Hello,

We sell toys through gift shops and need a first drone for older children: a palm-sized quadcopter with a guard round its propellers, flown indoors from a 2.4 GHz handset that we already have. We expect to sell 100,000 a year.

The tray in our box leaves 85 x 85 mm and 35 mm of height for the aircraft, guard and propellers included. It should weigh no more than 17 g ready to fly, so that it does no harm when it drops on someone. We want about four minutes of flight on a charge, full-throttle lift of at least one and a half times its weight, and control out to 30 m.

Beginners hit walls. At 0.5 m/s the guard must not be pushed into the propellers. They also land upside down, and then it must not rest on its propellers. The pilot has to tell nose from tail in the air. Propellers and guard will break first, so a parent must be able to change them with bare hands.

It has to charge from the lead we stock. The charger is in the USB plug and gives 4.2 V at 0.2 A. The other end is a two-pole, keyed Molex PicoBlade plug, 1.25 mm pitch, housing 51021-0200. Children will lever on that plug.

The maker is a toy moulder with its own circuit-board line. Its moulds open straight, without side slides, and it cannot reliably fill a shell thinner than about 0.9 mm. Final assembly is by hand with simple jigs, and nothing may wait for glue to cure.

Please send us a design.

# The design

**What 15 grams asks of four rotors**

My mass estimate is 13.4 g. Walls as thick as the moulder needs can bring it to about 15 g, so I size flight for 15 g. The bought parts alone are 8.5 g: four motors 5.2, cell 3.0, the rest 0.3.

- Hover: 15 / 4 = 3.75 g a rotor.
- Full throttle: at least 1.5 x 15 = 22.5 g in all.
- Wall bump: 0.5 x 0.015 kg x (0.5 m/s)² = 1.9 mJ into the guard.

The charging lead gives 4.2 V, which means one lithium cell, 3.7 V nominal. Small brushed coreless motors run on that directly.

**Three choices that set the layout**

| Choice | Option | Result |
|---|---|---|
| Frame | Circuit board as the frame | **Taken.** It carries motors, wiring and electronics in one piece |
| | Moulded X with a small board on it | ABS is about 9 times less stiff than glass-epoxy, so it needs twice the thickness (cube root of 9). It is heavier, and a board is still needed |
| Propeller | 25 mm | Lift of 1.5 times the weight asks 33,000 x (31/25)² x √1.5 = 62,000 rpm, or 62,000/19,000 + 0.34 A x 1.8 = 3.9 V at the motor; the cell is 3.7 V nominal and sags |
| | 31 mm | **Taken.** 33,000 rpm in hover; 1.5 times the weight asks 0.14 x 1.5 = 0.21 mN m of a motor rated at 0.23 |
| | 35 mm, about the most the tray allows | Uses less power, but the same lift asks 0.21 x 35/31 = 0.24 mN m, just over the motor's rating |
| Guard | Four full rings | Rotor pitch must grow from 33 to 38 mm, to put plastic between rotors where no wall can reach |
| | One hoop round the outside | **Taken** |

The rotors stand on a 33 mm square, which leaves 2 mm between blade tips. The cell hangs in a belly between the motors, which reaches only 1.25 mm lower than the motor cages.

**Motor, propeller and cell**

The motor is a 6 x 12.2 mm coreless type: 19,000 rpm a volt, 1.8 ohm, about 0.5 mN m an ampere. The propeller sits directly on its 0.8 mm shaft, and the motor's two bronze bushes carry it.

| | Needed | Available |
|---|---|---|
| Hover torque | 0.14 mN m | 0.23 rated |
| Full-throttle torque | 0.26 mN m | 0.23 rated, 0.8 peak |
| Full-throttle voltage | 45,000/19,000 + 0.56 A x 1.8 = 3.4 V | 3.4 V from a sagged cell |
| Cell current | 4 x 0.56 = 2.2 A, plus lamps and logic | 2.5 A (100 mAh at 25C) |

Lift grows with speed squared: 15 x (45/33)² = 28 g. Full throttle is over the continuous rating and would overheat the motors in a long climb, so it is for bursts only. A fresh cell with the same 0.3 V of sag gives 4.2 - 0.3 = 3.9 V, which means 50,000 rpm and 4 x 0.56 x (50/45)² = 2.8 A. That is over the cell's 2.5 A, so the processor must hold the motors to 3.4 V. After a burst, its length to be tested, the processor must cut the throttle to the motors' rated torque, which still lifts 15 x 0.23/0.14 = 24.6 g.

Mixed flying takes about 4.1 W. With 80% of the cell's 0.37 Wh used, that gives 0.37 x 0.8 / 4.1 = 0.072 h, or 4.3 minutes.

**Holding a motor by ring and foot**

Each motor is a light push fit in a 5.98 mm ring in the board. The ring is only 1 mm deep and cannot keep a 12 mm motor upright, so the lower shell reaches down in an open cage to the motor's foot, where three crush ribs grip it. They also hold when a ring comes out at its 6.02 mm limit.

Two shells clamp the board. Four 1.2 x 4 mm screws from below enter bosses on the upper shell, which pass through the board and stop 0.2 mm short of its underside. The screws therefore pull on the board and do not bottom on the bosses.

**A guard that bends before it breaks**

The hoop is 1.2 mm round PP on eight struts. At the closest it passes about 3 mm outside the blade tips, and so do the struts where they sweep up to it. Its four lobes tilt upward and end in corner blocks 29.85 mm above the floor. The highest hub reaches 26.0 mm, so an upturned aircraft rests on the blocks with 3.8 mm to spare.

Four caps slip over the motor cans, and a lug on each snaps under a loop on the lower shell. The lug's back slopes at 30° from the vertical, so a straight pull frees it; I estimate 2 N a cap.

**Changing a propeller with a fingernail**

The bore is 0.75 mm (0.72 to 0.78) on a 0.8 mm shaft, so every propeller grips. Only the top 1 mm is tight; below it the bore is 0.85 mm. A nail enters the 0.55 mm gap between hub and guard cap. It presses the cap against the can, so the pull stays within the motor and does not load the board.

The front propellers are orange and the rear ones white, which shows the nose. A pip marks each clockwise propeller and its pod.

**Pieces, materials and processes**

| Piece | Material | Process | What it asks of the shape |
|---|---|---|---|
| Upper, lower shell | ABS | Injection moulding | 0.95 mm general wall; windows where hooks and clips would need slides |
| Guard | PP | Injection moulding | Round rods split by a bowl-shaped parting |
| Landing gear | PP | Injection moulding | Separate, as legs under the arms would trap the lower shell's mould; eyes 3.6 mm wide, as 3.2 mm would leave only 0.7 mm round their 1.8 mm holes |
| Propellers, two hands | PA6 | Injection moulding | Blades 0.5 to 0.6 mm thick over most of their length, so a free-flowing plastic |
| Frame board | FR4, 1 mm | Etched, routed, machine placed | Ring holes held to -0.01/+0.04 |
| Foam pad | EVA foam | Steel-rule die | Plain rounded rectangle |

At 100,000 a year every plastic piece earns a mould.

Bought: motors, cell with protection board, slide switch, charging socket, aerial wire, screws.

**Current, charge and radio**

The socket is the PicoBlade 53261-0271, which takes the stocked plug. It is soldered by two ears, and a hood on the upper shell closes round it to take the levering. The charger is in the lead, so none is carried.

A plain 5 V lead would therefore overcharge the cell. A cut-off chip on the board reads the lead's voltage before it joins lead and cell, as the cell would pull 5 V down. It stays open above 4.5 V, so it passes 4.2 V and blocks 5 V. It lets nothing back to the socket, so each lead is read afresh.

The switch is rated at 0.3 A and the motors can draw over 2 A, so it feeds only the logic. Pull-downs hold the motor transistors off when it is open.

The aerial is a quarter wave, 300/2,400/4 m = 31 mm of wire, curled under the upper shell. Each motor's two leads climb a groove in its cage's inner leg to pads under the arm. No cable moves in use.

**Assembly and repair**

1. Populate and test the board. Push in the motors on a jig and solder their leads.
2. Stick on the foam pad, solder the cell and fold it onto the pad.
3. Lower this into the lower shell, add the upper shell and drive four screws.
4. Snap on the landing gear, whose legs cover the screws. Then fit the guard, then the propellers.

Nothing waits for glue. The guard comes off only after the propellers. A motor change also needs a screwdriver and a soldering iron.

**Check against the brief**

| Target | Verdict |
|---|---|
| 85 x 85 x 35 mm | Met without the grille: 75.6 x 75.6 x 29.9 mm, which leaves it 35 - 29.9 = 5.1 mm of height |
| 17 g | To be tested; 13.4 to 15 g estimated, and at most 15.7 g with the grille; weigh the first mouldings |
| About four minutes | To be tested; 4.3 estimated, and 4.3 x (15/15.7)^1.5 = 4.0 with the grille and its lift loss |
| 1.5 times its weight | To be tested; 28/15 = 1.9 estimated, and 28/15.7 = 1.8 with the grille and its lift loss, or 24.6/15.7 = 1.6 once the throttle is cut |
| 30 m, from the buyer's handset | To be tested; the buyer must first name the handset's radio chip and protocol, which the board's radio has to match |
| Bump at 0.5 m/s | To be tested; I expect contact above about 0.6 m/s |
| Upside down, off the propellers | Met at rest: 3.8 mm clear; on a hard landing the soft hoop may let the hubs touch |
| Nose from tail | To be tested in flight; the propeller colours differ front to rear |
| Bare-hand changes | To be tested; a new propeller may need about 30 N, and if that is too much, its 1 mm grip must be shortened |
| Stocked lead | Met: socket matches; a charge takes a little over half an hour |
| Levering on the plug | To be tested |
| No slides, no curing | Met |
| 0.9 mm shells | Missed locally: the general wall is 0.95 mm and the landing gear's eyes have 0.9 mm, but the upper shell's collar lips and the guard's caps thin to about 0.7 mm, and the shoulders over the socket's ears to 0.8 mm; filling to be tested. All three must grow to 0.9 mm. Cap bore, cap, play and lip then take a radius of 3.03 + 0.9 + 0.13 + 0.9 = 4.96 mm; the pods have 4.8 and the clips start at 5. Pods, clips and lugs must move outward, and the clips' bending has to be worked out for that |

Weak spots, both still open:

- Finger safety is missed: the hoop fends off walls, but fingers can still reach the blades from above. A grille that unclips by hand must cover the rotors; its gaps, lift loss and mass have to be worked out, mass and lost lift in hover together at most 0.7 g, as 2 g would cut the flight to 4.3 x (15/17)^1.5 = 3.6 minutes.
- The cell stays connected to the motor transistors when switched off, so one that fails shorted would run its motor with no way to stop it. A main transistor for 2.5 A, worked by the switch, must cut them off.

The model that follows does not have the grille, the main transistor or the thicker lips, caps and shoulders yet. The grille, the transistor, the handset's protocol and the test of the burst's length hold up its release, and no mould is cut before the thin walls have grown.

design.py (build123d, millimetres) builds the pieces and their assembly, and ends with product, the parts list, where each made piece names the folder of its shop programs. Its other words: bodies: what moves as one, the first standing still; joins: how the copies of a body hold; joints: a tree, each at 0 in the pose drawn; holds_by: the pair that keeps a setting, or hand, or load; stops: copies that meet at the end of a range; cables: drawn only; order: each copy with the way it comes from, and how far; show: about six seconds of the product at work; yearly: how many are made in a year; spec: the ratings, loads, sizes and flows of such a product; drives: what moves each axis; balances: it walks, flies, swims or balances; tolerances: datums, sizes and fits that matter, by piece.

FILE: design.py
"""Nano quadcopter with a hoop guard: an X-shaped circuit board is the frame, clamped between two moulded shells."""
import functools
import math

from build123d import *


# Layout; the nose is toward -y
ROTOR = 16.5  # each rotor axis from the middle, in x and in y
ARM = ROTOR * math.sqrt(2)
ARMS = {"front right": 225, "front left": 315, "rear left": 45, "rear right": 135}
SENSE = dict(zip(ARMS, (1, -1, 1, -1)))  # 1: anticlockwise from above
BLADE_ANGLES = {"front right": -61, "front left": 43, "rear left": -35, "rear right": 52}
BOARD_Z, BOARD_T = 14, 1
DECK_Z = BOARD_Z + BOARD_T
WAIST, FLANK_R, FLANK_ARC, POD_R, POD_BLEND = 10.3, 15.5, 54, 4.8, 0.8  # the outline of board and shells
WALL = 0.95
DRAFT = 1
RIB_T, LEAD_IN, PLAY = 0.9, 0.2, 0.2  # PLAY: between moulded faces that must not bind

# Coreless motor, size 0612
MOTOR_D, MOTOR_L, MOTOR_Z = 6, 12.2, 6.1
MOTOR_TOP = MOTOR_Z + MOTOR_L
NECK_D, NECK_H, END_CAP_H, KEY_W, KEY_H = 3.2, 0.7, 1.2, 1, 0.7
CAN_T, TUBE_D, BUSH_D, BUSH_L, MAGNET_D, MAGNET_Z, COIL_D, COIL_T, COIL_Z = 0.3, 1.6, 2.4, 1.2, 4.1, 5.2, 5.1, 0.35, 3
SPIGOT_H, BRUSH_ROOM_D, END_FLOOR, COMMUTATOR_D, BRUSH_T = 1.2, 4.2, 0.9, 1.4, 0.15
SHAFT_D, SHAFT_OUT, RUNNING = 0.8, 4.5, 0.03
CAGE_FIT, CRUSH_H, CAP_PLAY = 0.2, 1.6, 0.05  # crush ribs in the cage grip the motor's foot; the guard's cap slips over its top
LEAD_D, LEAD_BEND, LEAD_EXIT_W = 0.4, 1.3, 1

# Skins: heights of the crown line from the middle out to the pod; the shoulder's share of that height and of the width; lean of the rim
CROWN_AT = (0, 3.5, 10.5)
CANOPY = ((4.1, 4.1, 3.1, 2.1), 0.55, 0.76, 0.15)
HULL = ((-7, -7, -4, -1.8), 0.6, 0.85, 0.1)

# Charging socket, Molex PicoBlade 53261-0271, with a soldered anchor in each of its two ears
SOCKET_W, SOCKET_L, SOCKET_H, SOCKET_PITCH, MOUTH_Y = 4.25, 4.2, 3.4, 1.25, 10.5
EAR_SPAN, EAR_L, EAR_H, EAR_BACK, TAIL_L = 7.65, 2.8, 1.5, 0.4, 1

# Upper shell
COLLAR_H, COLLAR_BORE, COLLAR_LAND = 2.9, 7.7, 0.7
HOOD_W, HOOD_H, HOOD_FROM, HOOD_EDGE, HOOD_SLOPE = 6.3, 4.4, 1, 0.4, 10  # it ends flush with the socket's mouth; a full wall over the socket sets its height
SHOULDER_W, SHOULDER_H, SHOULDER_EDGE = 9.6, 2.6, 1.2
PORT_PLAY = 0.1  # the hood closes on the socket and its ears, and takes a pry on the plug
PIP_D, PIP_AT, PIP_Z, PIP_TURN = 0.8, 4.5, 1.7, 120  # a pip marks each clockwise pod and propeller

# Screws and their bosses
SCREW_AT = 10.5  # x = y
SCREW_D, SCREW_L, SCREW_PITCH, HEAD_D, HEAD_H = 1.2, 4, 0.35, 2.1, 0.6
SEAT_T, SEAT_HOLE_D, WELL_D, WELL_BOSS_D = 1.3, 1.4, 2.5, 4.6
BOSS_D, PILOT_D, PILOT_TOP, PILOT_LEAD = 2.7, 1, 2.2, 0.1

# Lower shell
BELLY_W, BELLY_R, BELLY_Z, BELLY_EDGE = 18.8, 1.5, 3.8, 0.6
BELLY_L, BELLY_Y, BELLY_WALL, FLOOR_T = 20.7, 0.45, 1.05, 0.95  # longer toward the tail, for the cell with its protection board
CONE_H, CONE_R, CAGE_R, LEG_W, LEG_R, LEG_EDGE = 3.4, 4.05, 3.98, 2, 0.6, 0.45
DUCT_R, DUCT_W, DUCT_EDGE, GROOVE_R, GROOVE_W = 4.55, 2.9, 0.8, 3.65, 1.2  # the inner leg, which hides the motor leads
FUNNEL_W, FUNNEL_H = 2.6, 3.5  # leads them into their groove
CLIP_R, CLIP_T, CLIP_H, CLIP_CATCH, CLIP_ARC, WINDOW_ARC = 5, 1, 3.3, 2.3, 94, 72  # heights from the rim
CLIP_ROOT, CLIP_ROOT_T, CLIP_LEAN, CLIP_LEAD, CLIP_FILLET = 2.5, 1.2, 0.65, 0.25, 0.8  # its legs stand free this far below the rim, and thicken to their roots
NOTCH_ARC = 116  # of the wall behind it
LUG_R, LUG_ARC, PLAY_ARC = 5.35, 26, 3  # the guard's lug that it catches; it opens the clip by 0.3, at 0.8% strain in the legs
LUG_BACK = 30  # from the vertical; a pull also draws the clip inward, so a blunter back would lock
VENT_D, VENT_RING, VENT_W, VENT_ARC = 3.6, 4.2, 1.3, 45
PEG_Y, PEG_D, PEG_H, PEG_TIP = 6.8, 1.5, 2.5, 0.6
HOOK_W, HOOK_T, HOOK_H, HOOK_BARB, HOOK_GAP, HOOK_TIP, HOOK_BACK = 2.4, 1, 2.8, 0.4, 0.15, 0.5, 70
CELL_RIB_Y, CELL_RIB_H, CELL_RAMP, CELL_PLAY = 3.5, 3, 1.5, 0.4

# Guard; heights from the top of the motor cans
HOOP_D, STRUT_D, BEAD_D, SLEEVE_D = 1.2, 1.1, 1.7, 1.3
BEAD_X, HOOP_WAIST, HOOP_H = 1.5, 29.4, 3.5
LOBE_AT, LOBE_R, LOBE_TILT, LOBE_RISE = 18.6, 19, 16.5, 0.45
BLOCK_ARC, BLOCK_T, BLOCK_H, BLOCK_CORNER = 18, 1.05, 2.2, 1
CAP_D, CAP_ROOF, CAP_SKIRT, CAP_HOLE, CAP_EDGE = 7.45, 1.05, 3.1, 3.9, 0.65
STRUT_Y, STRUT_ROOT, STRUT_KNEE = 15.5, (19.6, 0.25), (27, -0.4)
FLARE_W, FLARE_L = 2.1, 2  # each strut widens into its cap
LUG_CATCH = BOARD_Z + CLIP_CATCH - MOTOR_TOP
LUG_NOSE = LUG_CATCH - (LUG_R - CLIP_R) / math.tan(math.radians(LUG_BACK))

# Landing gear
FOOT_AT, FOOT_D, FOOT_H, FOOT_EDGE = 12.3, 3, 2.6, 0.9
POST_AT, POST_D, POST_H, SKID_D, SKID_ROOT, SKID_END = 7.3, 2.7, 2.8, 2, 2.2, 1.45  # the last two are heights
EYE_D, EYE_H, EYE_EDGE = 3.6, 1.7, 0.4
BAR_W, BAR_T, EYE_HOLE_D = 1.4, 1.1, 1.8
HOOK_X = PEG_Y - BAR_W / 2 - HOOK_GAP

# Propeller; heights from the foot of the hub
PROP_Z, STEM_D, HUB_D, HUB_H, BLADE_Z, HUB_BAND = 19.9, 3.1, 3.4, 5.9, 3.6, 0.7
BORE_D, GRIP_L, GUIDE_D = 0.75, 1, 0.85  # the stock bore for a plain 0.8 mm motor shaft; only its top grips, so that it pulls off by hand
BORE_L, BORE_BAND = MOTOR_TOP + NECK_H + SHAFT_OUT - PROP_Z, [-0.03, 0.03]  # the largest bore still grips the shaft
CAMBER, TAPER, TRAILING_T = 0.05, 0.2, 0.2  # camber as a share of the chord; TAPER moves the thickness toward the nose
BLADE = [(1, 1.7, 30, 0.75), (2, 2.35, 29, 0.7), (3, 2.9, 28, 0.65), (5.5, 4, 24, 0.6), (8, 4.5, 20, 0.55), (11, 4.3, 17, 0.55), (13.2, 3.5, 14, 0.5),
         (14.6, 2.4, 13, 0.45), (15.25, 1.4, 13, 0.35), (15.5, 0.6, 13, 0.3)]  # radius, chord in plan, angle, thickness; as thin as nylon fills

# Electrics
BOSS_HOLE_D, RING_HOLE_D, RING_BAND = 3, 5.98, [-0.01, 0.04]  # each motor is a light push fit in its ring, as a 6 mm drill leaves it in laminate
MOTOR_PAD = (18.6, 0.8)  # along the arm and to each side
CELL_W, CELL_L, CELL_T, TERRACE_L, TERRACE_T = 15, 18, 7, 3.5, 3  # pouch 701517, and 1 more in length for its protection board
CELL_Z = BELLY_Z + FLOOR_T
CELL_PLUS_X, CELL_MINUS_X, CELL_PAD_Y, CELL_TAB_X, CELL_LEAD_D = 1.3, -2.6, -7.9, 5, 0.8
PAD_W, PAD_L, PAD_T, PAD_R = 8, 6, 3, 1  # foam, squeezed by a quarter
SWITCH_Y, SWITCH_W, SWITCH_L, SWITCH_H, KNOB_W, KNOB_H, KNOB_OUT, THROW = 8.6, 6.7, 2.6, 1.4, 1.3, 0.7, 1.5, 1.5  # Alps SSSS8
SWITCH_SLOT_W, SWITCH_SLOT_H = 9.3, 1.7
AERIAL_D, AERIAL_L, AERIAL_R, AERIAL_H, AERIAL_PAD = 0.5, 31, 5.7, 1.7, (6.2, -6.6)  # a quarter wave at 2.4 GHz

UP = (Align.CENTER, Align.CENTER, Align.MIN)
DOWN = (Align.CENTER, Align.CENTER, Align.MAX)


def tan(degrees):
    return math.tan(math.radians(degrees))


def pod(name, z=0):
    """The place of a rotor axis, with x pointing outward along its arm."""
    return Rot(0, 0, ARMS[name]) * Pos(ARM, 0, z)


def pods(z=0):
    return [pod(name, z) for name in ARMS]


def corners(at, z=0):
    """Four places on the diagonals, at x = y = at."""
    return [Rot(0, 0, angle) * Pos(at * math.sqrt(2), 0, z) for angle in ARMS.values()]


def turned(*points, arc=360):
    """A solid of revolution about z, through (radius, height) points. With arc, a sector of it to both sides of +x."""
    with BuildPart() as solid:
        with BuildSketch(Plane.XZ.rotated((0, 0, -(arc % 360) / 2))):
            Polygon(*points, align=None)
        revolve(axis=Axis.Z, revolution_arc=arc)
    return solid.part


def sector(inner, outer, low, high, arc):
    return turned((inner, low), (outer, low), (outer, high), (inner, high), arc=arc)


def wedge(arc, start, end):
    """A wedge about +x, drafted from the height start to the height end."""
    with BuildPart() as solid:
        with BuildSketch(Plane.XY.offset(start)):
            Polygon((0, 0), (2 * POD_R, -2 * POD_R * tan(arc / 2)), (2 * POD_R, 2 * POD_R * tan(arc / 2)), align=None)
        extrude(amount=end - start, taper=DRAFT)
    return solid.part


def pillow(crown, shoulder, full, lean, wall=0):
    """A smooth X-shaped body on z = 0: eight mirrored patches, each from half a flank up to the crown line of an arm. With wall, the room in it."""
    radius, arc = FLANK_R + wall, math.radians(FLANK_ARC)
    handle = 4 / 3 * math.tan(arc / 4) * radius
    start, end = Vector(0, WAIST - wall), Vector(radius * math.sin(arc), WAIST + FLANK_R - radius * math.cos(arc))
    rim = [start, start + (handle, 0), end - Vector(math.cos(arc), math.sin(arc)) * handle, end]
    net = []
    for foot, at, height in zip(rim, (*CROWN_AT, (end.X + end.Y) / 2), crown):
        top, inward = Vector(0, 0, height - math.copysign(wall, height)), Vector(at, at) - foot
        net.append([foot, foot + inward.normalized() * lean + top * shoulder, foot + inward * (1 - full) + top, foot + inward + top])
    for k in (1, 2):  # no crease where two patches meet at the waist
        net[1][k] = net[0][k] + (handle + 0.4 * k, 0) - (net[0][k] - net[0][k - 1]) * k * CROWN_AT[1] / (3 * net[0][2].Y)
    patch, flank, cut = Face.make_bezier_surface(net), Edge.make_bezier(*rim), Edge.make_line(end, (end.Y, end.X))
    tip = Face(Wire([Edge.make_bezier(*net[3]), Edge.make_bezier(*[(p.Y, p.X, p.Z) for p in net[3]]), cut]))
    round_z = lambda *shapes: [shape.rotate(Axis.Z, 90 * k) for shape in shapes for k in range(4)]
    return Solid(Shell([*round_z(patch, patch.mirror(Plane.YZ), tip), Face(Wire(round_z(flank, flank.mirror(Plane.YZ), cut)))]))


def arm_seams(part):
    """The edges in which the arms run into the pods."""
    from_axis = lambda p: math.hypot(abs(p.X) - ROTOR, abs(p.Y) - ROTOR)
    return [e for e in part.edges().filter_by(GeomType.BSPLINE) if CAGE_R < from_axis(e @ 0.5) < POD_R and abs((e @ 0.5).Z) > 0.01]


def tail_block(width, height, start, end):
    """A drafted block on the rim's plane, from one y to another."""
    with BuildPart() as block:
        with BuildSketch(Plane.XZ.offset(-start)):
            Trapezoid(width, height, 90 - DRAFT, align=(Align.CENTER, Align.MIN))
        extrude(amount=start - end)
    return block.part


def hood_ramp(height):
    """The plane in which the hood's roof runs down from the back of the socket into the canopy."""
    return Plane((0, MOUTH_Y - SOCKET_L - PLAY, height), z_dir=(0, -tan(HOOD_SLOPE), 1))


@functools.cache
def make_upper_shell():
    """Origin: the middle of the rim, which lies on the board."""
    with BuildPart() as collar:
        with BuildSketch(Plane.XZ):
            with BuildLine():
                lip = (COLLAR_BORE / 2 + COLLAR_LAND, COLLAR_H)
                Polyline(lip, (0, COLLAR_H), (0, 0), (POD_R, 0))
                Bezier((POD_R, 0), (POD_R - COLLAR_H * tan(DRAFT), COLLAR_H * 0.95), lip)
            make_face()
        revolve(axis=Axis.Z)
    with BuildPart() as room:
        add(pillow(*CANOPY, WALL))
        with Locations(corners(SCREW_AT)):  # screw bosses, tied to both walls of their arms
            Cylinder(BOSS_D / 2, COLLAR_H, align=UP, mode=Mode.SUBTRACT)
            Box(RIB_T, 2 * POD_R, COLLAR_H, align=UP, mode=Mode.SUBTRACT)
    ears = MOUTH_Y - EAR_BACK - EAR_L - PLAY
    with BuildPart() as hood:
        add(tail_block(HOOD_W, HOOD_H, HOOD_FROM, MOUTH_Y))
        split(bisect_by=hood_ramp(HOOD_H), keep=Keep.BOTTOM)
        fillet([e for e in hood.edges() if abs((e % 0).Y) > 0.5 and (e @ 0.5).Z > HOOD_H / 2], HOOD_EDGE)
    with BuildPart() as shoulders:
        add(tail_block(SHOULDER_W, SHOULDER_H, ears - WALL, MOUTH_Y))
        fillet(shoulders.edges().filter_by(Axis.Y).group_by(Axis.Z)[-1], SHOULDER_EDGE)
    with BuildPart() as port:  # of the charging socket and its ears
        add(tail_block(SOCKET_W + 2.5 * PORT_PLAY, SOCKET_H + PORT_PLAY, HOOD_FROM, MOUTH_Y + WALL))
        split(bisect_by=hood_ramp(SOCKET_H + PORT_PLAY), keep=Keep.BOTTOM)
        add(tail_block(EAR_SPAN + 2.5 * PORT_PLAY, EAR_H + PORT_PLAY, ears, MOUTH_Y + WALL))
    with BuildPart() as pip:
        with Locations((PIP_AT, 0, PIP_Z)):
            Sphere(PIP_D / 2)
    with BuildPart() as shell:
        add(pillow(*CANOPY))
        with Locations(pods()):
            add(collar.part)
        fillet(arm_seams(shell.part), POD_BLEND)
        add(hood.part)
        add(shoulders.part)
        add(room.part, mode=Mode.SUBTRACT)
        add(port.part, mode=Mode.SUBTRACT)
        with Locations(pods()):  # bores for the guard's caps, and slots for their lugs
            Cone(COLLAR_BORE / 2 + COLLAR_H * tan(DRAFT / 2), COLLAR_BORE / 2, COLLAR_H, align=UP, mode=Mode.SUBTRACT)
            add(sector(MOTOR_D / 2, LUG_R, 0, COLLAR_H, LUG_ARC + 2 * PLAY_ARC), mode=Mode.SUBTRACT)
        with Locations([pod(name) * Rot(0, 0, PIP_TURN) for name in ARMS if SENSE[name] < 0]):
            add(pip.part)
        with Locations(corners(SCREW_AT)):  # the bosses locate the board, and end short of its underside, so that the screws clamp it
            end = PLAY - BOARD_T
            add(turned((0, 0), (BOSS_D / 2, 0), (BOSS_D / 2, end + LEAD_IN), (BOSS_D / 2 - LEAD_IN, end), (0, end)))
            add(turned((0, end), (PILOT_D / 2 + PILOT_LEAD, end), (PILOT_D / 2, end + PILOT_LEAD), (PILOT_D / 2, PILOT_TOP), (0, PILOT_TOP)), mode=Mode.SUBTRACT)
    return shell.part


def motor_seat():
    """The room for a motor in its cage: a funnel and a drafted guide, with a sharp crush rib at the foot of three legs."""
    floor, bore = MOTOR_Z - BOARD_Z, MOTOR_D / 2
    with BuildPart() as rib:
        with BuildSketch():
            Rectangle(2 * CAGE_FIT, 2 * CAGE_FIT, rotation=45)
        extrude(amount=CRUSH_H)
        chamfer(rib.edges().group_by(Axis.Z)[-1], CAGE_FIT / 2)
    with BuildPart() as seat:
        add(turned((0, 0), (POD_R - WALL, 0), (bore + 0.07, WALL - CONE_H), (bore, floor), (0, floor)))
        with Locations((0, 0, floor)), PolarLocations(bore + (math.sqrt(2) - 0.5) * CAGE_FIT, 3, start_angle=-90, angular_range=270):
            add(rib.part, mode=Mode.SUBTRACT)
    return seat.part


def clip_notch():
    """The wall is cut away behind each clip: its legs can bend, and the lamp shines out."""
    with BuildPart() as notch:
        add(turned((MOTOR_D / 2, 0), (CLIP_R, 0), (CLIP_R - CLIP_LEAN, -CLIP_ROOT), (MOTOR_D / 2, -CLIP_ROOT)))
        add(wedge(NOTCH_ARC, 0, -CLIP_ROOT), mode=Mode.INTERSECT)
    return notch.part


def hook_window():
    """The opening in the belly's floor over a hook's barb. Origin: the middle of the belly's underside."""
    with BuildPart() as window:
        with Locations((HOOK_X, 0, FLOOR_T)):
            Box(HOOK_T, HOOK_W + PLAY, FLOOR_T + BAR_T + HOOK_BARB, align=(Align.MIN, Align.CENTER, Align.MAX))
    return window.part


@functools.cache
def make_lower_shell():
    """Origin: the middle of the rim, which lies under the board."""
    belly, seat = BELLY_Z - BOARD_Z, MOTOR_Z - BOARD_Z
    foot = seat - BELLY_WALL
    with BuildPart() as box:
        with BuildSketch(Plane((0, BELLY_Y, belly))):
            RectangleRounded(BELLY_W, BELLY_L, BELLY_R)
        extrude(amount=-belly - WALL, taper=-DRAFT)
        fillet(box.edges().group_by(Axis.Z)[0], BELLY_EDGE)
    with BuildPart() as stirrup:  # two legs of a cage and the bar between them, under the motor
        with BuildSketch(Plane.XY.offset(-WALL)):
            RectangleRounded(2 * CAGE_R, LEG_W, LEG_R)
        extrude(amount=foot + WALL, taper=DRAFT / 2)
        fillet(stirrup.edges().group_by(Axis.Z)[0], LEG_EDGE)
    with BuildPart() as duct:
        with BuildSketch(Plane.XY.offset(-WALL)):
            with Locations((-DUCT_R, 0)):
                RectangleRounded(DUCT_R - MOTOR_D / 4, DUCT_W, DUCT_EDGE, align=(Align.MIN, Align.CENTER))
        extrude(amount=foot + WALL, taper=DRAFT / 2)
        fillet(duct.edges().group_by(Axis.Z)[0], LEG_EDGE)
    with BuildPart() as clip:  # a wide loop that rises past the board and drops over the guard's lug; band and legs share the bending
        outer, draft, heel = CLIP_R + CLIP_T, CLIP_H * tan(DRAFT / 2), (CLIP_R + CLIP_T - CLIP_LEAN - CLIP_ROOT_T, -CLIP_ROOT)
        with BuildSketch(Plane.XZ) as section:
            Polygon((CAGE_R - CLIP_FILLET, -CLIP_ROOT), (CAGE_R, 0.05 - CONE_H), (outer - CLIP_LEAN, -CLIP_ROOT), (outer, -CLIP_LEAD), (outer, 0), (outer - draft, CLIP_H),
                    (CLIP_R + CLIP_LEAD, CLIP_H), (CLIP_R + draft, CLIP_H - 2 * CLIP_LEAD), (CLIP_R, 0), heel, align=None)
            fillet(section.vertices().sort_by_distance(heel)[0], CLIP_FILLET)
        revolve(axis=Axis.Z)
        add(wedge(CLIP_ARC, 0, CLIP_H) + wedge(CLIP_ARC, 0, -CONE_H), mode=Mode.INTERSECT)
        add(wedge(WINDOW_ARC, -CONE_H, CLIP_CATCH), mode=Mode.SUBTRACT)
    with BuildPart() as hook:  # a side bar of the landing gear rides up the ramp and springs behind the barb; a fingernail lifts it off again
        tip, barb = HOOK_X + HOOK_GAP + HOOK_BARB, -BAR_T - HOOK_BARB / tan(HOOK_BACK)
        with BuildSketch(Plane.XZ):
            Polygon((HOOK_X - HOOK_T, 0), (HOOK_X - HOOK_T, -HOOK_H), (HOOK_X - HOOK_T + HOOK_TIP, -HOOK_H), (tip, barb - 0.1), (tip, barb),
                    (HOOK_X, HOOK_GAP / tan(HOOK_BACK) - BAR_T), (HOOK_X, 0), align=None)
        extrude(amount=HOOK_W / 2, both=True)
    with BuildPart() as rib:  # it centres the cell, and leads it in
        face = CELL_W / 2 + CELL_PLAY
        with BuildSketch(Plane.XZ):
            Polygon((face, 0), (BELLY_W / 2, 0), (BELLY_W / 2, CELL_RIB_H), (face + CELL_RAMP / 2, CELL_RIB_H), (face, CELL_RIB_H - CELL_RAMP), align=None)
        extrude(amount=RIB_T / 2, both=True)
    with BuildPart() as groove:  # for the motor leads, with a funnel at the top
        with BuildSketch(Plane.YZ):
            half = [(GROOVE_W / 2 + seat * tan(DRAFT / 2), seat), (GROOVE_W / 2, -FUNNEL_H), (FUNNEL_W / 2, 0)]
            Polygon(*half, *[(-y, z) for y, z in reversed(half)], align=None)
        extrude(amount=-GROOVE_R)
        with BuildSketch():
            Rectangle(2 * GROOVE_R, 2 * FUNNEL_W)
        extrude(amount=seat, taper=DRAFT / 2, mode=Mode.INTERSECT)
    with BuildPart() as room:
        add(pillow(*HULL, WALL))
        with BuildSketch(Plane((0, BELLY_Y, belly + FLOOR_T))):
            RectangleRounded(BELLY_W - 2 * BELLY_WALL, BELLY_L - 2 * BELLY_WALL, BELLY_R - BELLY_WALL)
        extrude(amount=-belly - 2 * WALL, taper=-DRAFT)
        fillet(room.edges().group_by(Axis.Z)[0], WALL / 3)
        with Locations(corners(SCREW_AT)):
            Cone(WELL_BOSS_D / 2 + 2 * CONE_H * tan(DRAFT), WELL_BOSS_D / 2, 2 * CONE_H, align=DOWN, mode=Mode.SUBTRACT)
        with Locations((0, CELL_RIB_Y, belly + FLOOR_T), (0, -CELL_RIB_Y, belly + FLOOR_T)), PolarLocations(0, 2):
            add(rib.part, mode=Mode.SUBTRACT)
    with BuildPart() as shell:
        add(pillow(*HULL))
        with Locations(pods()):
            Cone(CONE_R, POD_R, CONE_H, align=DOWN)
        fillet(arm_seams(shell.part), POD_BLEND)
        add(box.part)
        with Locations(pods()):
            add(stirrup.part)
            add(stirrup.part, rotation=(0, 0, 90))
            add(duct.part)
        add(room.part, mode=Mode.SUBTRACT)
        with Locations(pods()):
            add(motor_seat(), mode=Mode.SUBTRACT)
            add(groove.part, mode=Mode.SUBTRACT)
            add(clip_notch(), mode=Mode.SUBTRACT)
            add(clip.part)
        with Locations((0, WAIST, 0)):  # slot for the switch
            Box(SWITCH_SLOT_W, 4 * WALL, SWITCH_SLOT_H, align=DOWN, mode=Mode.SUBTRACT)
        with Locations(corners(SCREW_AT)):  # screw wells
            add(turned((0, 0), (SEAT_HOLE_D / 2, 0), (SEAT_HOLE_D / 2, -SEAT_T), (WELL_D / 2, -SEAT_T), (WELL_D / 2 + 0.1, -2 * CONE_H), (0, -2 * CONE_H)), mode=Mode.SUBTRACT)
        with BuildSketch(Plane.XY.offset(belly)):  # vents under the cell
            Circle(VENT_D / 2)
            with PolarLocations(0, 4):
                SlotArc(Edge.make_circle(VENT_RING, start_angle=45 - VENT_ARC / 2, end_angle=45 + VENT_ARC / 2), VENT_W)
        extrude(amount=FLOOR_T, mode=Mode.SUBTRACT)
        with Locations((0, PEG_Y, belly), (0, -PEG_Y, belly)):  # two pegs locate the landing gear, and two hooks hold it
            add(turned((0, 0), (PEG_D / 2, 0), (PEG_D / 2, -EYE_H), (PEG_TIP / 2, -PEG_H), (0, -PEG_H)))
        with Locations((0, 0, belly)), PolarLocations(0, 2):
            add(hook_window(), mode=Mode.SUBTRACT)
            add(hook.part)
    return shell.part


def lobe_arc():
    """The hoop round the rear left rotor: half a circle, tilted up toward its corner."""
    slope = Vector(1, 1, math.sqrt(2) * tan(LOBE_TILT))
    plane = Plane((LOBE_AT, LOBE_AT, HOOP_H + LOBE_RISE), x_dir=slope, z_dir=slope.cross(Vector(-1, 1, 0)))
    return Edge.make_three_point_arc(*[plane.from_local_coords(p) for p in ((0, LOBE_R), (LOBE_R, 0), (0, -LOBE_R))])


def strut_path():
    """From the cap along +x, with a slight sag, then up to the hoop."""
    root, knee = (Vector(x, STRUT_Y, z) for x, z in (STRUT_ROOT, STRUT_KNEE))
    end = Vector(lobe_arc().intersect(Plane.XZ.offset(-STRUT_Y)).vertices()[0])
    return Wire([Edge.make_line(root, knee), Edge.make_tangent_arc(knee, knee - root, end)])


def rod(path, diameter):
    with BuildPart() as solid:
        with BuildSketch(Plane(path @ 0, z_dir=path % 0)):
            Circle(diameter / 2)
        sweep(path=path)
    return solid.part


@functools.cache
def make_guard():
    """Origin: the middle, level with the tops of the motor cans."""
    arc, bead, across = lobe_arc(), Vector(BEAD_X, HOOP_WAIST, HOOP_H), Plane(origin=(0, 0, 0), z_dir=(1, -1, 0))
    bend = Edge.make_spline([bead, arc @ 0], tangents=[(1, 0.25, 0), arc % 0])
    tip, bore = arc @ 0.5, (MOTOR_D + CAP_PLAY) / 2
    with BuildPart() as block:
        add(sector(LOBE_R - BLOCK_T / 2, LOBE_R + BLOCK_T / 2, -0.05, BLOCK_H, BLOCK_ARC))
        fillet(block.edges().filter_by(GeomType.LINE).group_by(Axis.Z)[-1], BLOCK_CORNER)
        fillet([e for e in block.edges() if (e @ 0.5).Z > 0 and abs(e.length - BLOCK_T) > 0.01], BLOCK_T / 2.5)
    with BuildPart() as strut:
        path = strut_path()
        root = Plane(path @ 0, x_dir=(0, 1, 0), z_dir=path % 0)
        with BuildSketch(root):
            Ellipse(FLARE_W / 2, STRUT_D / 2 + 0.05)
        with BuildSketch(root.offset(FLARE_L)):
            Circle(STRUT_D / 2 - 0.05)
        loft()
        add(rod(path, STRUT_D))
    with BuildPart() as cap:
        split_z = STRUT_ROOT[1]
        add(turned((0, -CAP_SKIRT), (CAP_D / 2 - CAP_SKIRT * tan(DRAFT), -CAP_SKIRT), (CAP_D / 2, split_z), (CAP_D / 2 - CAP_ROOF * tan(DRAFT), CAP_ROOF), (0, CAP_ROOF)))
        fillet(cap.edges().group_by(Axis.Z)[-1], CAP_EDGE)
    with BuildPart() as lug:  # it fills the collar's slot; the clip rests on its sloping back, and lets go at a pull under the struts' roots
        root, neck, top = MOTOR_D / 2, CLIP_R - PLAY, DECK_Z + COLLAR_H - MOTOR_TOP
        add(turned((root, -CAP_SKIRT), (LUG_R - CLIP_LEAD, -CAP_SKIRT), (LUG_R, LUG_NOSE), (neck, LUG_CATCH + PLAY / tan(LUG_BACK)),
                   (COLLAR_BORE / 2 + COLLAR_LAND, top), (root, top), arc=LUG_ARC))
    with BuildPart() as quarter:
        add(rod(Wire([bend, arc, bend.mirror(across)]), HOOP_D))
        with Locations(Pos(tip) * Rot(0, 0, 45) * Pos(-LOBE_R, 0)):
            add(block.part)
        with Locations(pod("rear left")):
            add(cap.part)
            add(lug.part)
        add(strut.part)
        add(strut.part.mirror(across))
        with Locations(pod("rear left")):  # seat of the motor can, with a lead-in
            add(turned((0, -CAP_SKIRT), (bore + LEAD_IN, -CAP_SKIRT), (bore, 2.5 * LEAD_IN - CAP_SKIRT), (bore, 0), (CAP_HOLE / 2, 0), (CAP_HOLE / 2, CAP_ROOF), (0, CAP_ROOF)), mode=Mode.SUBTRACT)
    with BuildPart() as waist:
        with Locations((0, HOOP_WAIST, HOOP_H)):
            Cylinder(SLEEVE_D / 2, 2 * BEAD_X, rotation=(0, 90, 0))
            with GridLocations(2 * BEAD_X, 0, 2, 1):
                Sphere(BEAD_D / 2)
    with BuildPart() as guard:
        with PolarLocations(0, 4):
            add(quarter.part)
            add(waist.part)
    return guard.part


@functools.cache
def make_landing_gear():
    """Origin: the middle, on the floor."""
    with BuildPart() as foot:
        Cylinder(FOOT_D / 2, FOOT_H, align=UP)
        fillet(foot.edges().filter_by(GeomType.CIRCLE), FOOT_EDGE)
    with BuildPart() as post:
        Cylinder(POST_D / 2, POST_H, align=DOWN)
        fillet(post.edges().group_by(Axis.Z)[0], FOOT_EDGE)
    with BuildPart() as gear:
        with BuildSketch(Plane.XY.offset(BELLY_Z - BAR_T)):  # a square frame that lies against the belly
            Rectangle(2 * PEG_Y + BAR_W, 2 * PEG_Y + BAR_W)
            RectangleRounded(2 * PEG_Y - BAR_W, 2 * PEG_Y - BAR_W, BAR_W, mode=Mode.SUBTRACT)
        extrude(amount=BAR_T)
        with Locations(corners(POST_AT, BELLY_Z)):
            add(post.part)
        with PolarLocations(0, 4):
            add(rod(Edge.make_line((POST_AT, POST_AT, SKID_ROOT), (FOOT_AT, FOOT_AT, SKID_END)), SKID_D))
        with Locations(corners(FOOT_AT)):
            add(foot.part)
        with Locations((0, PEG_Y, BELLY_Z), (0, -PEG_Y, BELLY_Z)):  # eyes for the belly's pegs
            add(turned((0, 0), (EYE_D / 2, 0), (EYE_D / 2, EYE_EDGE - EYE_H), (EYE_D / 2 - EYE_EDGE, -EYE_H), (0, -EYE_H)))
            Hole(EYE_HOLE_D / 2)
    return gear.part


def aerofoil(radius, chord, angle, thickness):
    """A thin cambered section across the blade on +x: round at the high, leading edge toward +y, and drawn out to the trailing edge."""
    points = []
    for turn in range(-180, 181, 30):  # from the trailing edge along the underside, round the nose and back over the top
        along, side = math.cos(math.radians(turn)), math.sin(math.radians(turn))
        half = (thickness - TRAILING_T / 2) / 2 * side * (1 + TAPER * along) + math.copysign(TRAILING_T / 4 * (1 - along), turn)
        points.append((radius, along * chord / 2, BLADE_Z + along * chord / 2 * tan(angle) + CAMBER * chord * side**2 + half / math.cos(math.radians(angle))))
    return Face(Wire([Edge.make_spline(points, parameters=list(range(len(points)))), Edge.make_line(points[-1], points[0])]))


@functools.cache
def make_propeller_ccw():
    """Origin: the foot of the hub."""
    with BuildPart() as blade:
        loft([aerofoil(*row) for row in BLADE])
    with BuildPart() as propeller:
        with BuildSketch(Plane.XZ):
            with BuildLine():
                low, high = (HUB_D / 2, BLADE_Z - HUB_BAND), (HUB_D / 2, BLADE_Z + HUB_BAND)
                neck = (STEM_D / 2, BLADE_Z - 2 * HUB_BAND)
                foot = STEM_D / 2 - neck[1] * tan(DRAFT)  # its chamfer lets a fingernail under the hub
                Polyline((0, HUB_H), (0, BORE_L), (BORE_D / 2, BORE_L), (BORE_D / 2, BORE_L - GRIP_L), (GUIDE_D / 2, BORE_L - GRIP_L - LEAD_IN), (GUIDE_D / 2, 2 * LEAD_IN),
                         (GUIDE_D / 2 + LEAD_IN, 0), (foot - LEAD_IN, 0), (foot, LEAD_IN), neck)
                TangentArc(low, neck, tangent=(0, -1))
                Line(low, high)
                Bezier(high, (HUB_D / 2, HUB_H - 0.8), (HUB_D / 4, HUB_H), (0, HUB_H))
            make_face()
        revolve(axis=Axis.Z)
        with PolarLocations(0, 2):
            add(blade.part)
    return propeller.part


@functools.cache
def make_propeller_cw():
    with BuildPart() as propeller:
        add(make_propeller_ccw())
        mirror(about=Plane.XZ, mode=Mode.REPLACE)
        with Locations((0, 0, HUB_H - PIP_D / 4)):
            Sphere(PIP_D / 2)
    return propeller.part


def board_outline():
    with BuildSketch() as outline:
        Rectangle(2 * ROTOR, 2 * ROTOR)
        with PolarLocations(WAIST + FLANK_R, 4):
            Circle(FLANK_R, mode=Mode.SUBTRACT)
        with Locations(pods()):
            Circle(POD_R)
        fillet(outline.vertices(), POD_BLEND)
    return outline.sketch


@functools.cache
def make_frame_board():
    """Origin: the middle of the underside."""
    with BuildPart() as board:
        extrude(board_outline(), amount=BOARD_T)
        with Locations(pods(BOARD_T)):
            Hole(RING_HOLE_D / 2)
        with Locations(corners(SCREW_AT, BOARD_T)):
            Hole(BOSS_HOLE_D / 2)
    return board.part


def make_foam_pad():
    with BuildPart() as pad:
        with BuildSketch():
            RectangleRounded(PAD_W, PAD_L, PAD_R)
        extrude(amount=PAD_T)
    return pad.part


# The motor is bought whole. Origin of its parts: the underside of the end cap; the leads leave toward -x.
def end_cap_keys():
    with BuildPart() as keys:
        with Locations((0, 0, END_CAP_H)):
            Cylinder(MOTOR_D / 2, KEY_H, align=UP)
            Cylinder(MOTOR_D / 2 - CAN_T, KEY_H, align=UP, mode=Mode.SUBTRACT)
        with BuildSketch(Plane.XY.offset(END_CAP_H)):
            Rectangle(2 * MOTOR_D, KEY_W, rotation=45)
            Rectangle(2 * MOTOR_D, KEY_W, rotation=-45)
        extrude(amount=KEY_H, mode=Mode.INTERSECT)
    return keys.part


def make_motor_can():
    """The steel can, with its neck and the tube that carries magnet and bushes."""
    outer, inner, top, bore = MOTOR_D / 2, MOTOR_D / 2 - CAN_T, MOTOR_L + NECK_H, TUBE_D / 2 - 0.25
    with BuildPart() as can:
        add(turned((inner, END_CAP_H), (outer, END_CAP_H), (outer, MOTOR_L - CAN_T), (inner, MOTOR_L), (NECK_D / 2, MOTOR_L), (NECK_D / 2, top), (BUSH_D / 2, top),
                   (BUSH_D / 2, top - BUSH_L), (bore, top - BUSH_L), (bore, MAGNET_Z), (TUBE_D / 2, MAGNET_Z), (TUBE_D / 2, top - BUSH_L - CAN_T),
                   (NECK_D / 2, top - BUSH_L - CAN_T), (NECK_D / 2, MOTOR_L - CAN_T), (inner, MOTOR_L - CAN_T)))
        add(end_cap_keys(), mode=Mode.SUBTRACT)
    return can.part


def make_motor_end_cap():
    with BuildPart() as cap:
        Cylinder(MOTOR_D / 2, END_CAP_H, align=UP)
        chamfer(cap.edges().group_by(Axis.Z)[0], 0.2)
        Cylinder(MOTOR_D / 2 - CAN_T, END_CAP_H + SPIGOT_H, align=UP)
        add(end_cap_keys())
        with Locations((0, 0, END_FLOOR)):
            Cylinder(BRUSH_ROOM_D / 2, MOTOR_L, align=UP, mode=Mode.SUBTRACT)
        with Locations((-MOTOR_D / 2, 0, 0)):  # way out for the leads
            Box(2 * (LEAD_BEND - LEAD_D), LEAD_EXIT_W, END_FLOOR - 0.1, align=UP, mode=Mode.SUBTRACT)
    return cap.part


def make_motor_brush():
    """A leaf that stands on a post in the end cap and lies against the commutator."""
    with BuildPart() as brush:
        with Locations((-1.5, COMMUTATOR_D / 2, END_FLOOR)):
            Box(0.5, 0.5, SPIGOT_H, align=Align.MIN)
        with Locations((-1.5, COMMUTATOR_D / 2, END_FLOOR + SPIGOT_H / 2)):
            Box(2.2, BRUSH_T, SPIGOT_H / 2, align=Align.MIN)
    return brush.part


def make_motor_magnet():
    with BuildPart() as magnet:
        top = MOTOR_L + NECK_H - BUSH_L - CAN_T
        add(turned((TUBE_D / 2, MAGNET_Z), (MAGNET_D / 2, MAGNET_Z), (MAGNET_D / 2, top), (TUBE_D / 2, top)))
    return magnet.part


def make_motor_bush():
    with BuildPart() as bush:
        Cylinder(BUSH_D / 2, BUSH_L, align=UP)
        Hole((SHAFT_D + RUNNING) / 2)
    return bush.part


def make_motor_shaft():
    with BuildPart() as shaft:
        with Locations((0, 0, END_FLOOR)):
            Cylinder(SHAFT_D / 2, MOTOR_L + NECK_H + SHAFT_OUT - END_FLOOR, align=UP)
        chamfer(shaft.edges().filter_by(GeomType.CIRCLE), 0.1)
    return shaft.part


def make_motor_coil():
    """The ironless cup winding, on its disc and commutator."""
    bore, outer, top, disc = SHAFT_D / 2, COIL_D / 2, MOTOR_L - 3 * CAN_T, MAGNET_Z - BUSH_L - 0.1
    with BuildPart() as coil:
        add(turned((bore, END_FLOOR + 0.3), (COMMUTATOR_D / 2, END_FLOOR + 0.3), (COMMUTATOR_D / 2, COIL_Z), (outer, COIL_Z), (outer, top), (outer - COIL_T, top), (outer - COIL_T, disc), (bore, disc)))
    return coil.part


def make_cell():
    """A foil pouch; its tabs and protection board are taped on a step at the nose end."""
    with BuildPart() as cell:
        with Locations((0, TERRACE_L / 2, 0)):
            Box(CELL_W, CELL_L - TERRACE_L, CELL_T, align=UP)
        fillet(cell.edges(), 1)
        with BuildSketch():
            RectangleRounded(CELL_W - 2.4, CELL_L, 1)
        extrude(amount=TERRACE_T)
    return cell.part


def make_switch_body():
    """Origin: the middle of the face that is soldered to the board."""
    with BuildPart() as body:
        Box(SWITCH_W, SWITCH_L, SWITCH_H, align=DOWN)
        with Locations((0, 0, -SWITCH_H / 2)):
            Box(2 * KNOB_W + THROW, SWITCH_L - 0.8, KNOB_H + 0.1, mode=Mode.SUBTRACT)
            Box(KNOB_W + THROW + 0.1, SWITCH_L, KNOB_H + 0.1, align=(Align.CENTER, Align.MIN, Align.CENTER), mode=Mode.SUBTRACT)
    return body.part


def make_switch_knob():
    with BuildPart() as knob:
        Box(2 * KNOB_W, SWITCH_L - 0.9, KNOB_H)
        Box(KNOB_W, SWITCH_L / 2 + KNOB_OUT, KNOB_H, align=(Align.CENTER, Align.MIN, Align.CENTER))
    return knob.part


def make_charging_socket():
    """Origin: under the middle of the mouth, which is toward +y and takes a PicoBlade 51021-0200 plug."""
    behind, wall, depth, pin_w, pin_h = (Align.CENTER, Align.MAX, Align.MIN), 0.45, 3, 0.3, 0.5
    with BuildPart() as socket:
        Box(SOCKET_W, SOCKET_L, SOCKET_H, align=behind)
        with Locations((0, -EAR_BACK, 0)):
            Box(EAR_SPAN, EAR_L, EAR_H, align=behind)
        with Locations((0, 0, wall)):
            Box(SOCKET_W - 2 * wall, depth, SOCKET_H - 2 * wall, align=behind, mode=Mode.SUBTRACT)
            Box(SOCKET_W - wall, depth, 2 * wall, align=behind, mode=Mode.SUBTRACT)  # keyways
        with GridLocations(SOCKET_PITCH, 0, 2, 1):
            with Locations((0, -2 * wall, SOCKET_H / 2)):  # contacts
                Box(pin_w, depth, pin_h, align=behind)
            with Locations((0, -SOCKET_L, 0)):  # solder tails
                Box(pin_w, TAIL_L, pin_h, align=behind)
    return socket.part


def make_aerial():
    """A wire that rises from its pad and curls round under the canopy. Origin: the middle of the board's top."""
    foot = Vector(*AERIAL_PAD, AERIAL_D / 2 - 0.02)
    start = math.degrees(math.atan2(foot.Y, foot.X)) + 50
    curl = Edge.make_circle(AERIAL_R, Plane.XY.offset(AERIAL_H), start, start + math.degrees((AERIAL_L - 7) / AERIAL_R))
    lying = Edge.make_line(foot - (0, 0.6), foot + (0, 0.4))
    rise = Edge.make_spline([lying @ 1, curl @ 0], tangents=[lying % 1, curl % 0])
    with BuildPart() as aerial:
        add(rod(Wire([lying, rise, curl]), AERIAL_D))
    return aerial.part


def make_screw():
    """Origin: under the head; the shank points to -z."""
    with BuildPart() as screw:
        Cylinder(HEAD_D / 2, HEAD_H, align=UP)
        fillet(screw.edges().group_by(Axis.Z)[-1], HEAD_H / 2)
        Cylinder(SCREW_D / 2, SCREW_L, align=DOWN)
        with BuildSketch(Plane.XY.offset(HEAD_H)):
            Rectangle(SCREW_D, 0.3)
            Rectangle(0.3, SCREW_D)
        extrude(amount=-0.45, mode=Mode.SUBTRACT)
    return screw.part


def rotor(name):
    return pod(name, PROP_Z) * Rot(0, 0, BLADE_ANGLES[name] - ARMS[name])

if __name__ == "__main__":
    can, end_cap, brush, magnet, bush = make_motor_can(), make_motor_end_cap(), make_motor_brush(), make_motor_magnet(), make_motor_bush()
    shaft, coil, screw, motors = make_motor_shaft(), make_motor_coil(), make_screw(), pods(MOTOR_Z)
    assembly = Compound(children=[
        Location((0, 0, BOARD_Z)) * make_lower_shell(),  # Lower shell-1
        Location((0, 0, BOARD_Z)) * make_frame_board(),  # Frame board-1
        Location((0, 0, DECK_Z)) * make_upper_shell(),  # Upper shell-1
        Location((0, 0, MOTOR_TOP)) * make_guard(),  # Guard-1
        Location((0, 0, 0)) * make_landing_gear(),  # Landing gear-1
        rotor("front right") * make_propeller_ccw(),  # Orange propeller CCW-1
        rotor("front left") * make_propeller_cw(),  # Orange propeller CW-1
        rotor("rear left") * make_propeller_ccw(),  # White propeller CCW-1
        rotor("rear right") * make_propeller_cw(),  # White propeller CW-1
        *[place * can for place in motors],  # Motor can
        *[place * end_cap for place in motors],  # Motor end cap
        *[place * Rot(0, 0, turn) * brush for place in motors for turn in (0, 180)],  # Motor brush
        *[place * magnet for place in motors],  # Motor magnet
        *[place * Pos(0, 0, z - BUSH_L) * bush for place in motors for z in (MAGNET_Z, MOTOR_L + NECK_H)],  # Motor bush
        *[place * shaft for place in motors],  # Motor shaft
        *[place * coil for place in motors],  # Motor coil
        Location((0, BELLY_Y, CELL_Z)) * make_cell(),  # Cell-1
        Location((0, 0, BOARD_Z - PAD_T)) * make_foam_pad(),  # Foam pad-1
        Location((0, SWITCH_Y, BOARD_Z)) * make_switch_body(),  # Switch body-1
        Location((-THROW / 2, SWITCH_Y, BOARD_Z - SWITCH_H / 2)) * make_switch_knob(),  # Switch knob-1
        Location((0, MOUTH_Y, DECK_Z)) * make_charging_socket(),  # Charging socket-1
        Location((0, 0, DECK_Z)) * make_aerial(),  # Aerial-1
        *[place * Rot(180, 0, 0) * screw for place in corners(SCREW_AT, BOARD_Z - SEAT_T)],  # Screw
    ])

MOTOR = "coreless DC motor 0612 (6 x 12.2), 3.7 V 2 W, 19000 rpm a volt, 1.8 ohm, 0.8 mm shaft, with two leads"
SWITCH = "slide switch Alps SSSS8, side knob, without locating lugs, 5 V 0.3 A"
PROPELLERS = dict(zip(ARMS, ("Orange propeller CCW-1", "Orange propeller CW-1", "White propeller CCW-1", "White propeller CW-1")))
NUMBERED = list(enumerate(ARMS, 1))
SCREWS = [f"Screw-{n}" for n, _ in NUMBERED]


def motor_parts(n):
    return [f"Motor {part}-{n}" for part in ("can", "end cap", "magnet", "shaft", "coil")] + [f"Motor {part}-{2 * n - k}" for part in ("bush", "brush") for k in (1, 0)]


def motor_lead(name, side, colour):
    """Out of the end cap, up the groove of the inner leg, and flat on its pad under the arm."""
    place, up, v = pod(name), -(MOTOR_D / 2 + GROOVE_R) / 2 + 0.05, side * (LEAD_D / 2 + 0.03)
    low, high = MOTOR_Z + LEAD_D, BOARD_Z - LEAD_D / 2
    way = [((up + LEAD_BEND, v, low), (-1, 0, 0)), ((up, v, low + LEAD_BEND), (0, 0, 1)), ((up, v, high - LEAD_BEND - 0.2), (0, 0, 1)),
           ((MOTOR_PAD[0] - ARM - 0.3, side * MOTOR_PAD[1], high), (-1, side * 0.4, 0))]
    return {"d": LEAD_D, "finish": f"{colour} plastic", "through": [["frame", (place * Pos(p)).position, Vector(d).rotate(Axis.Z, ARMS[name])] for p, d in way]}


def cell_lead(side, colour):
    """From the far side of the cell's step to its pad under the nose: long enough to be soldered with the cell lying beside the board."""
    x, tab, step, lane = CELL_PLUS_X if side > 0 else CELL_MINUS_X, -side * CELL_TAB_X, CELL_Z + TERRACE_T, CELL_PAD_Y + side * (CELL_LEAD_D + 0.1) / 2
    way = [((tab, lane, step), (0, 0, 1)), (((x + tab) / 2, lane, (step + BOARD_Z) / 2), (side, 0, 0.2)), ((x, lane, BOARD_Z), (0, 0, 1))]
    return {"d": CELL_LEAD_D, "finish": f"{colour} plastic", "through": [["frame", list(p), list(d)] for p, d in way]}


product = {
    "name": "Nano quadcopter with hoop guard",
    "yearly": 100000,
    "pieces": {
        "Upper shell": {"folder": "upper_shell", "material": "ABS", "finish": "white plastic"},
        "Lower shell": {"folder": "lower_shell", "material": "ABS", "finish": "white plastic"},
        "Guard": {"folder": "guard", "material": "PP", "finish": "white plastic"},
        "Landing gear": {"folder": "landing_gear", "material": "PP", "finish": "white plastic"},
        "Orange propeller CCW": {"folder": "propeller_ccw", "material": "PA6", "finish": "#f5820a plastic"},
        "Orange propeller CW": {"folder": "propeller_cw", "material": "PA6", "finish": "#f5820a plastic"},
        "White propeller CCW": {"folder": "propeller_ccw", "material": "PA6", "finish": "white plastic"},
        "White propeller CW": {"folder": "propeller_cw", "material": "PA6", "finish": "white plastic"},
        "Frame board": {"folder": "frame_board", "material": "FR4", "finish": "#7a4a32 plastic"},
        "Foam pad": {"folder": "foam_pad", "material": "foam", "finish": "black foam"},
        "Motor can": {"bought": MOTOR, "material": "steel", "finish": "nickel", "grams": 0.5},
        "Motor end cap": {"bought": MOTOR, "material": "PA6", "finish": "black plastic", "grams": 0.05},
        "Motor brush": {"bought": MOTOR, "material": "phosphor bronze", "finish": "brass", "grams": 0.004},
        "Motor magnet": {"bought": MOTOR, "material": "NdFeB", "finish": "nickel", "grams": 0.45},
        "Motor bush": {"bought": MOTOR, "material": "sintered bronze", "finish": "bronze", "grams": 0.03},
        "Motor shaft": {"bought": MOTOR, "material": "stainless steel 420", "finish": "steel", "grams": 0.06},
        "Motor coil": {"bought": MOTOR, "material": "copper", "finish": "copper", "grams": 0.17},
        "Cell": {"bought": "lithium-polymer pouch cell 701517, 3.7 V 100 mAh, 25C discharge, 2C charge, with protection board and leads, 7.2 x 15.5 x 18.5 at most", "material": "aluminium foil", "finish": "aluminium", "grams": 3},
        "Switch body": {"bought": SWITCH, "material": "steel", "finish": "nickel", "grams": 0.08},
        "Switch knob": {"bought": SWITCH, "material": "PA6", "finish": "black plastic", "grams": 0.01},
        "Charging socket": {"bought": "socket Molex PicoBlade 53261-0271, 2 poles, keyed, 1 A", "material": "PA6", "finish": "#e8e0c8 plastic", "grams": 0.08},
        "Aerial": {"bought": "insulated wire 0.5 x 31, as a 2.4 GHz aerial", "material": "copper", "finish": "grey plastic", "grams": 0.02},
        "Screw": {"bought": "thread-forming screw for plastics 1.2 x 4, pan head, cross recess PH000", "material": "steel", "finish": "nickel", "grams": 0.04,
                  "threads": [{"male": True, "d": SCREW_D, "pitch": -SCREW_PITCH, "from": [0, 0, 0], "to": [0, 0, -SCREW_L]}]},
    },
    "bodies": {"frame": ["Lower shell-1"], **{f"{name} rotor": [f"Motor shaft-{n}", f"Motor coil-{n}", PROPELLERS[name]] for n, name in NUMBERED}, "switch knob": ["Switch knob-1"]},
    "joins": [
        *[[f"Motor can-{n}", holder, "press"] for n, _ in NUMBERED for holder in ("Frame board-1", "Lower shell-1")],
        *[[f"Motor shaft-{n}", PROPELLERS[name], "press"] for n, name in NUMBERED],
        ["Guard-1", "Lower shell-1", "snap"],
        ["Landing gear-1", "Lower shell-1", "snap"],
        *[["Foam pad-1", part, "glue"] for part in ("Frame board-1", "Cell-1")],  # the pad is sticky on both faces
        *[[part, "Frame board-1", "solder"] for part in ("Switch body-1", "Charging socket-1", "Aerial-1")],
    ],
    "joints": [
        *[{"name": name, "type": "hinge", "on": "frame", "moves": f"{name} rotor", "at": pod(name, MOTOR_TOP).position, "axis": [0, 0, SENSE[name]]} for name in ARMS],
        {"name": "power", "type": "slide", "on": "frame", "moves": "switch knob", "at": [0, SWITCH_Y, BOARD_Z - SWITCH_H / 2], "axis": [1, 0, 0], "range": [0, THROW],
         "holds_by": ["Switch knob-1", "Switch body-1"]},  # by the switch's own detent
    ],
    "stops": [{"joint": "power", "at": at, "between": ["Switch knob-1", "Switch body-1"]} for at in (0, THROW)],
    # Direct drive, 0.5 mN m an ampere. Hover at 15 g: 33,000 rpm, 0.14 mN m, 0.9 A from the cell.
    # Full throttle, in bursts, with the cell sagged to 3.4 V: 45,000 rpm, 0.26 mN m, 0.56 A a motor, and about 28 g of lift after the downwash on the body.
    "drives": [{"joint": name, "by": [f"Motor can-{n}", f"Motor shaft-{n}"], "rated": 0.00023, "peak": 0.0008, "speed": 46000 * 6} for n, name in NUMBERED],
    "balances": True,
    # Rails: the cell, 3.7 V and 2.5 A at most, feeds the motors over 0.7 to 0.9 mm tracks, and the lamps. Only U4 lies behind the switch: 3.0 V and 40 mA for processor, gyro and radio.
    # The socket feeds the cell and its protection board through cut-off U5, which stays open above 4.5 V and passes nothing back. The charger (4.2 V, 0.2 A) and its lamp are in the plug of the USB lead, which is a loose accessory.
    # Motor n: MOSFET Qn (5 A), diode Dn, lands Mn, two leads. With the switch open, the gates' pull-downs stop all four; there is no brake or encoder.
    # Gyro U2 on I2C, radio U3 on SPI and lamps D5 to D8 lie on the board and need no cable.
    "cables": [
        *[motor_lead(name, side, colour) for name in ARMS for side, colour in zip((1, -1), ("red", "blue") if SENSE[name] < 0 else ("white", "black"))],
        cell_lead(1, "red"),
        cell_lead(-1, "black"),
    ],
    "order": [
        {"put": ["Lower shell-1"]},
        {"group": "flight board", "steps": [  # a jig sets the motors' height and turn as they are pushed into their rings; then the leads are soldered
            {"put": ["Frame board-1"]},
            {"put": ["Charging socket-1"], "from": [0, 0, 1], "travel": 10},
            {"put": ["Switch body-1", "Switch knob-1"], "from": [0, 0, -1], "travel": 10},
            {"put": ["Aerial-1"], "from": [0, 0, 1], "travel": 10},
            *[{"put": motor_parts(n), "from": [0, 0, -1], "travel": 20} for n, _ in NUMBERED],
            {"put": ["Foam pad-1"], "from": [0, 0, -1], "travel": 15},
            {"put": ["Cell-1"], "from": [0, 0, -1], "travel": 15},
        ]},
        {"put": ["@flight board"], "from": [0, 0, 1], "travel": 20},
        {"put": ["Upper shell-1"], "from": [0, 0, 1], "travel": 15},
        {"put": SCREWS, "from": [0, 0, -1], "travel": 15},
        {"put": ["Landing gear-1"], "from": [0, 0, -1], "travel": 10},
        {"put": ["Guard-1"], "from": [0, 0, 1], "travel": 15},
        {"put": list(PROPELLERS.values()), "from": [0, 0, 1], "travel": 15},
    ],
    "show": [
        {"move": {"power": THROW}, "seconds": 0.3},  # off
        {"move": {"power": 0}, "seconds": 0.4},  # on
        {"light": True, "seconds": 0.5},
        {"move": {name: 360 for name in ARMS}, "seconds": 1.2, "steady": True},  # idle
        {"move": {name: 2160 for name in ARMS}, "seconds": 2, "steady": True},  # climb
        {"move": {name: 3600 + 360 * SENSE[name] for name in ARMS}, "seconds": 1.6, "steady": True},  # yaw: one diagonal runs faster
    ],
    "tolerances": {
        **{copy.removesuffix("-1"): {"features": [{"at": [0, 0, BORE_L - GRIP_L / 2], "d": BORE_D, "size": BORE_BAND}]} for copy in PROPELLERS.values()},
        "Frame board": {"features": [{"at": place.position, "d": RING_HOLE_D, "size": RING_BAND} for place in pods(BOARD_T / 2)]},
    },
    "spec": {"size": [76, 76, 30], "grams": 13.4, "volts": 3.7, "watts": 4.1, "run_hours": 0.07},
}
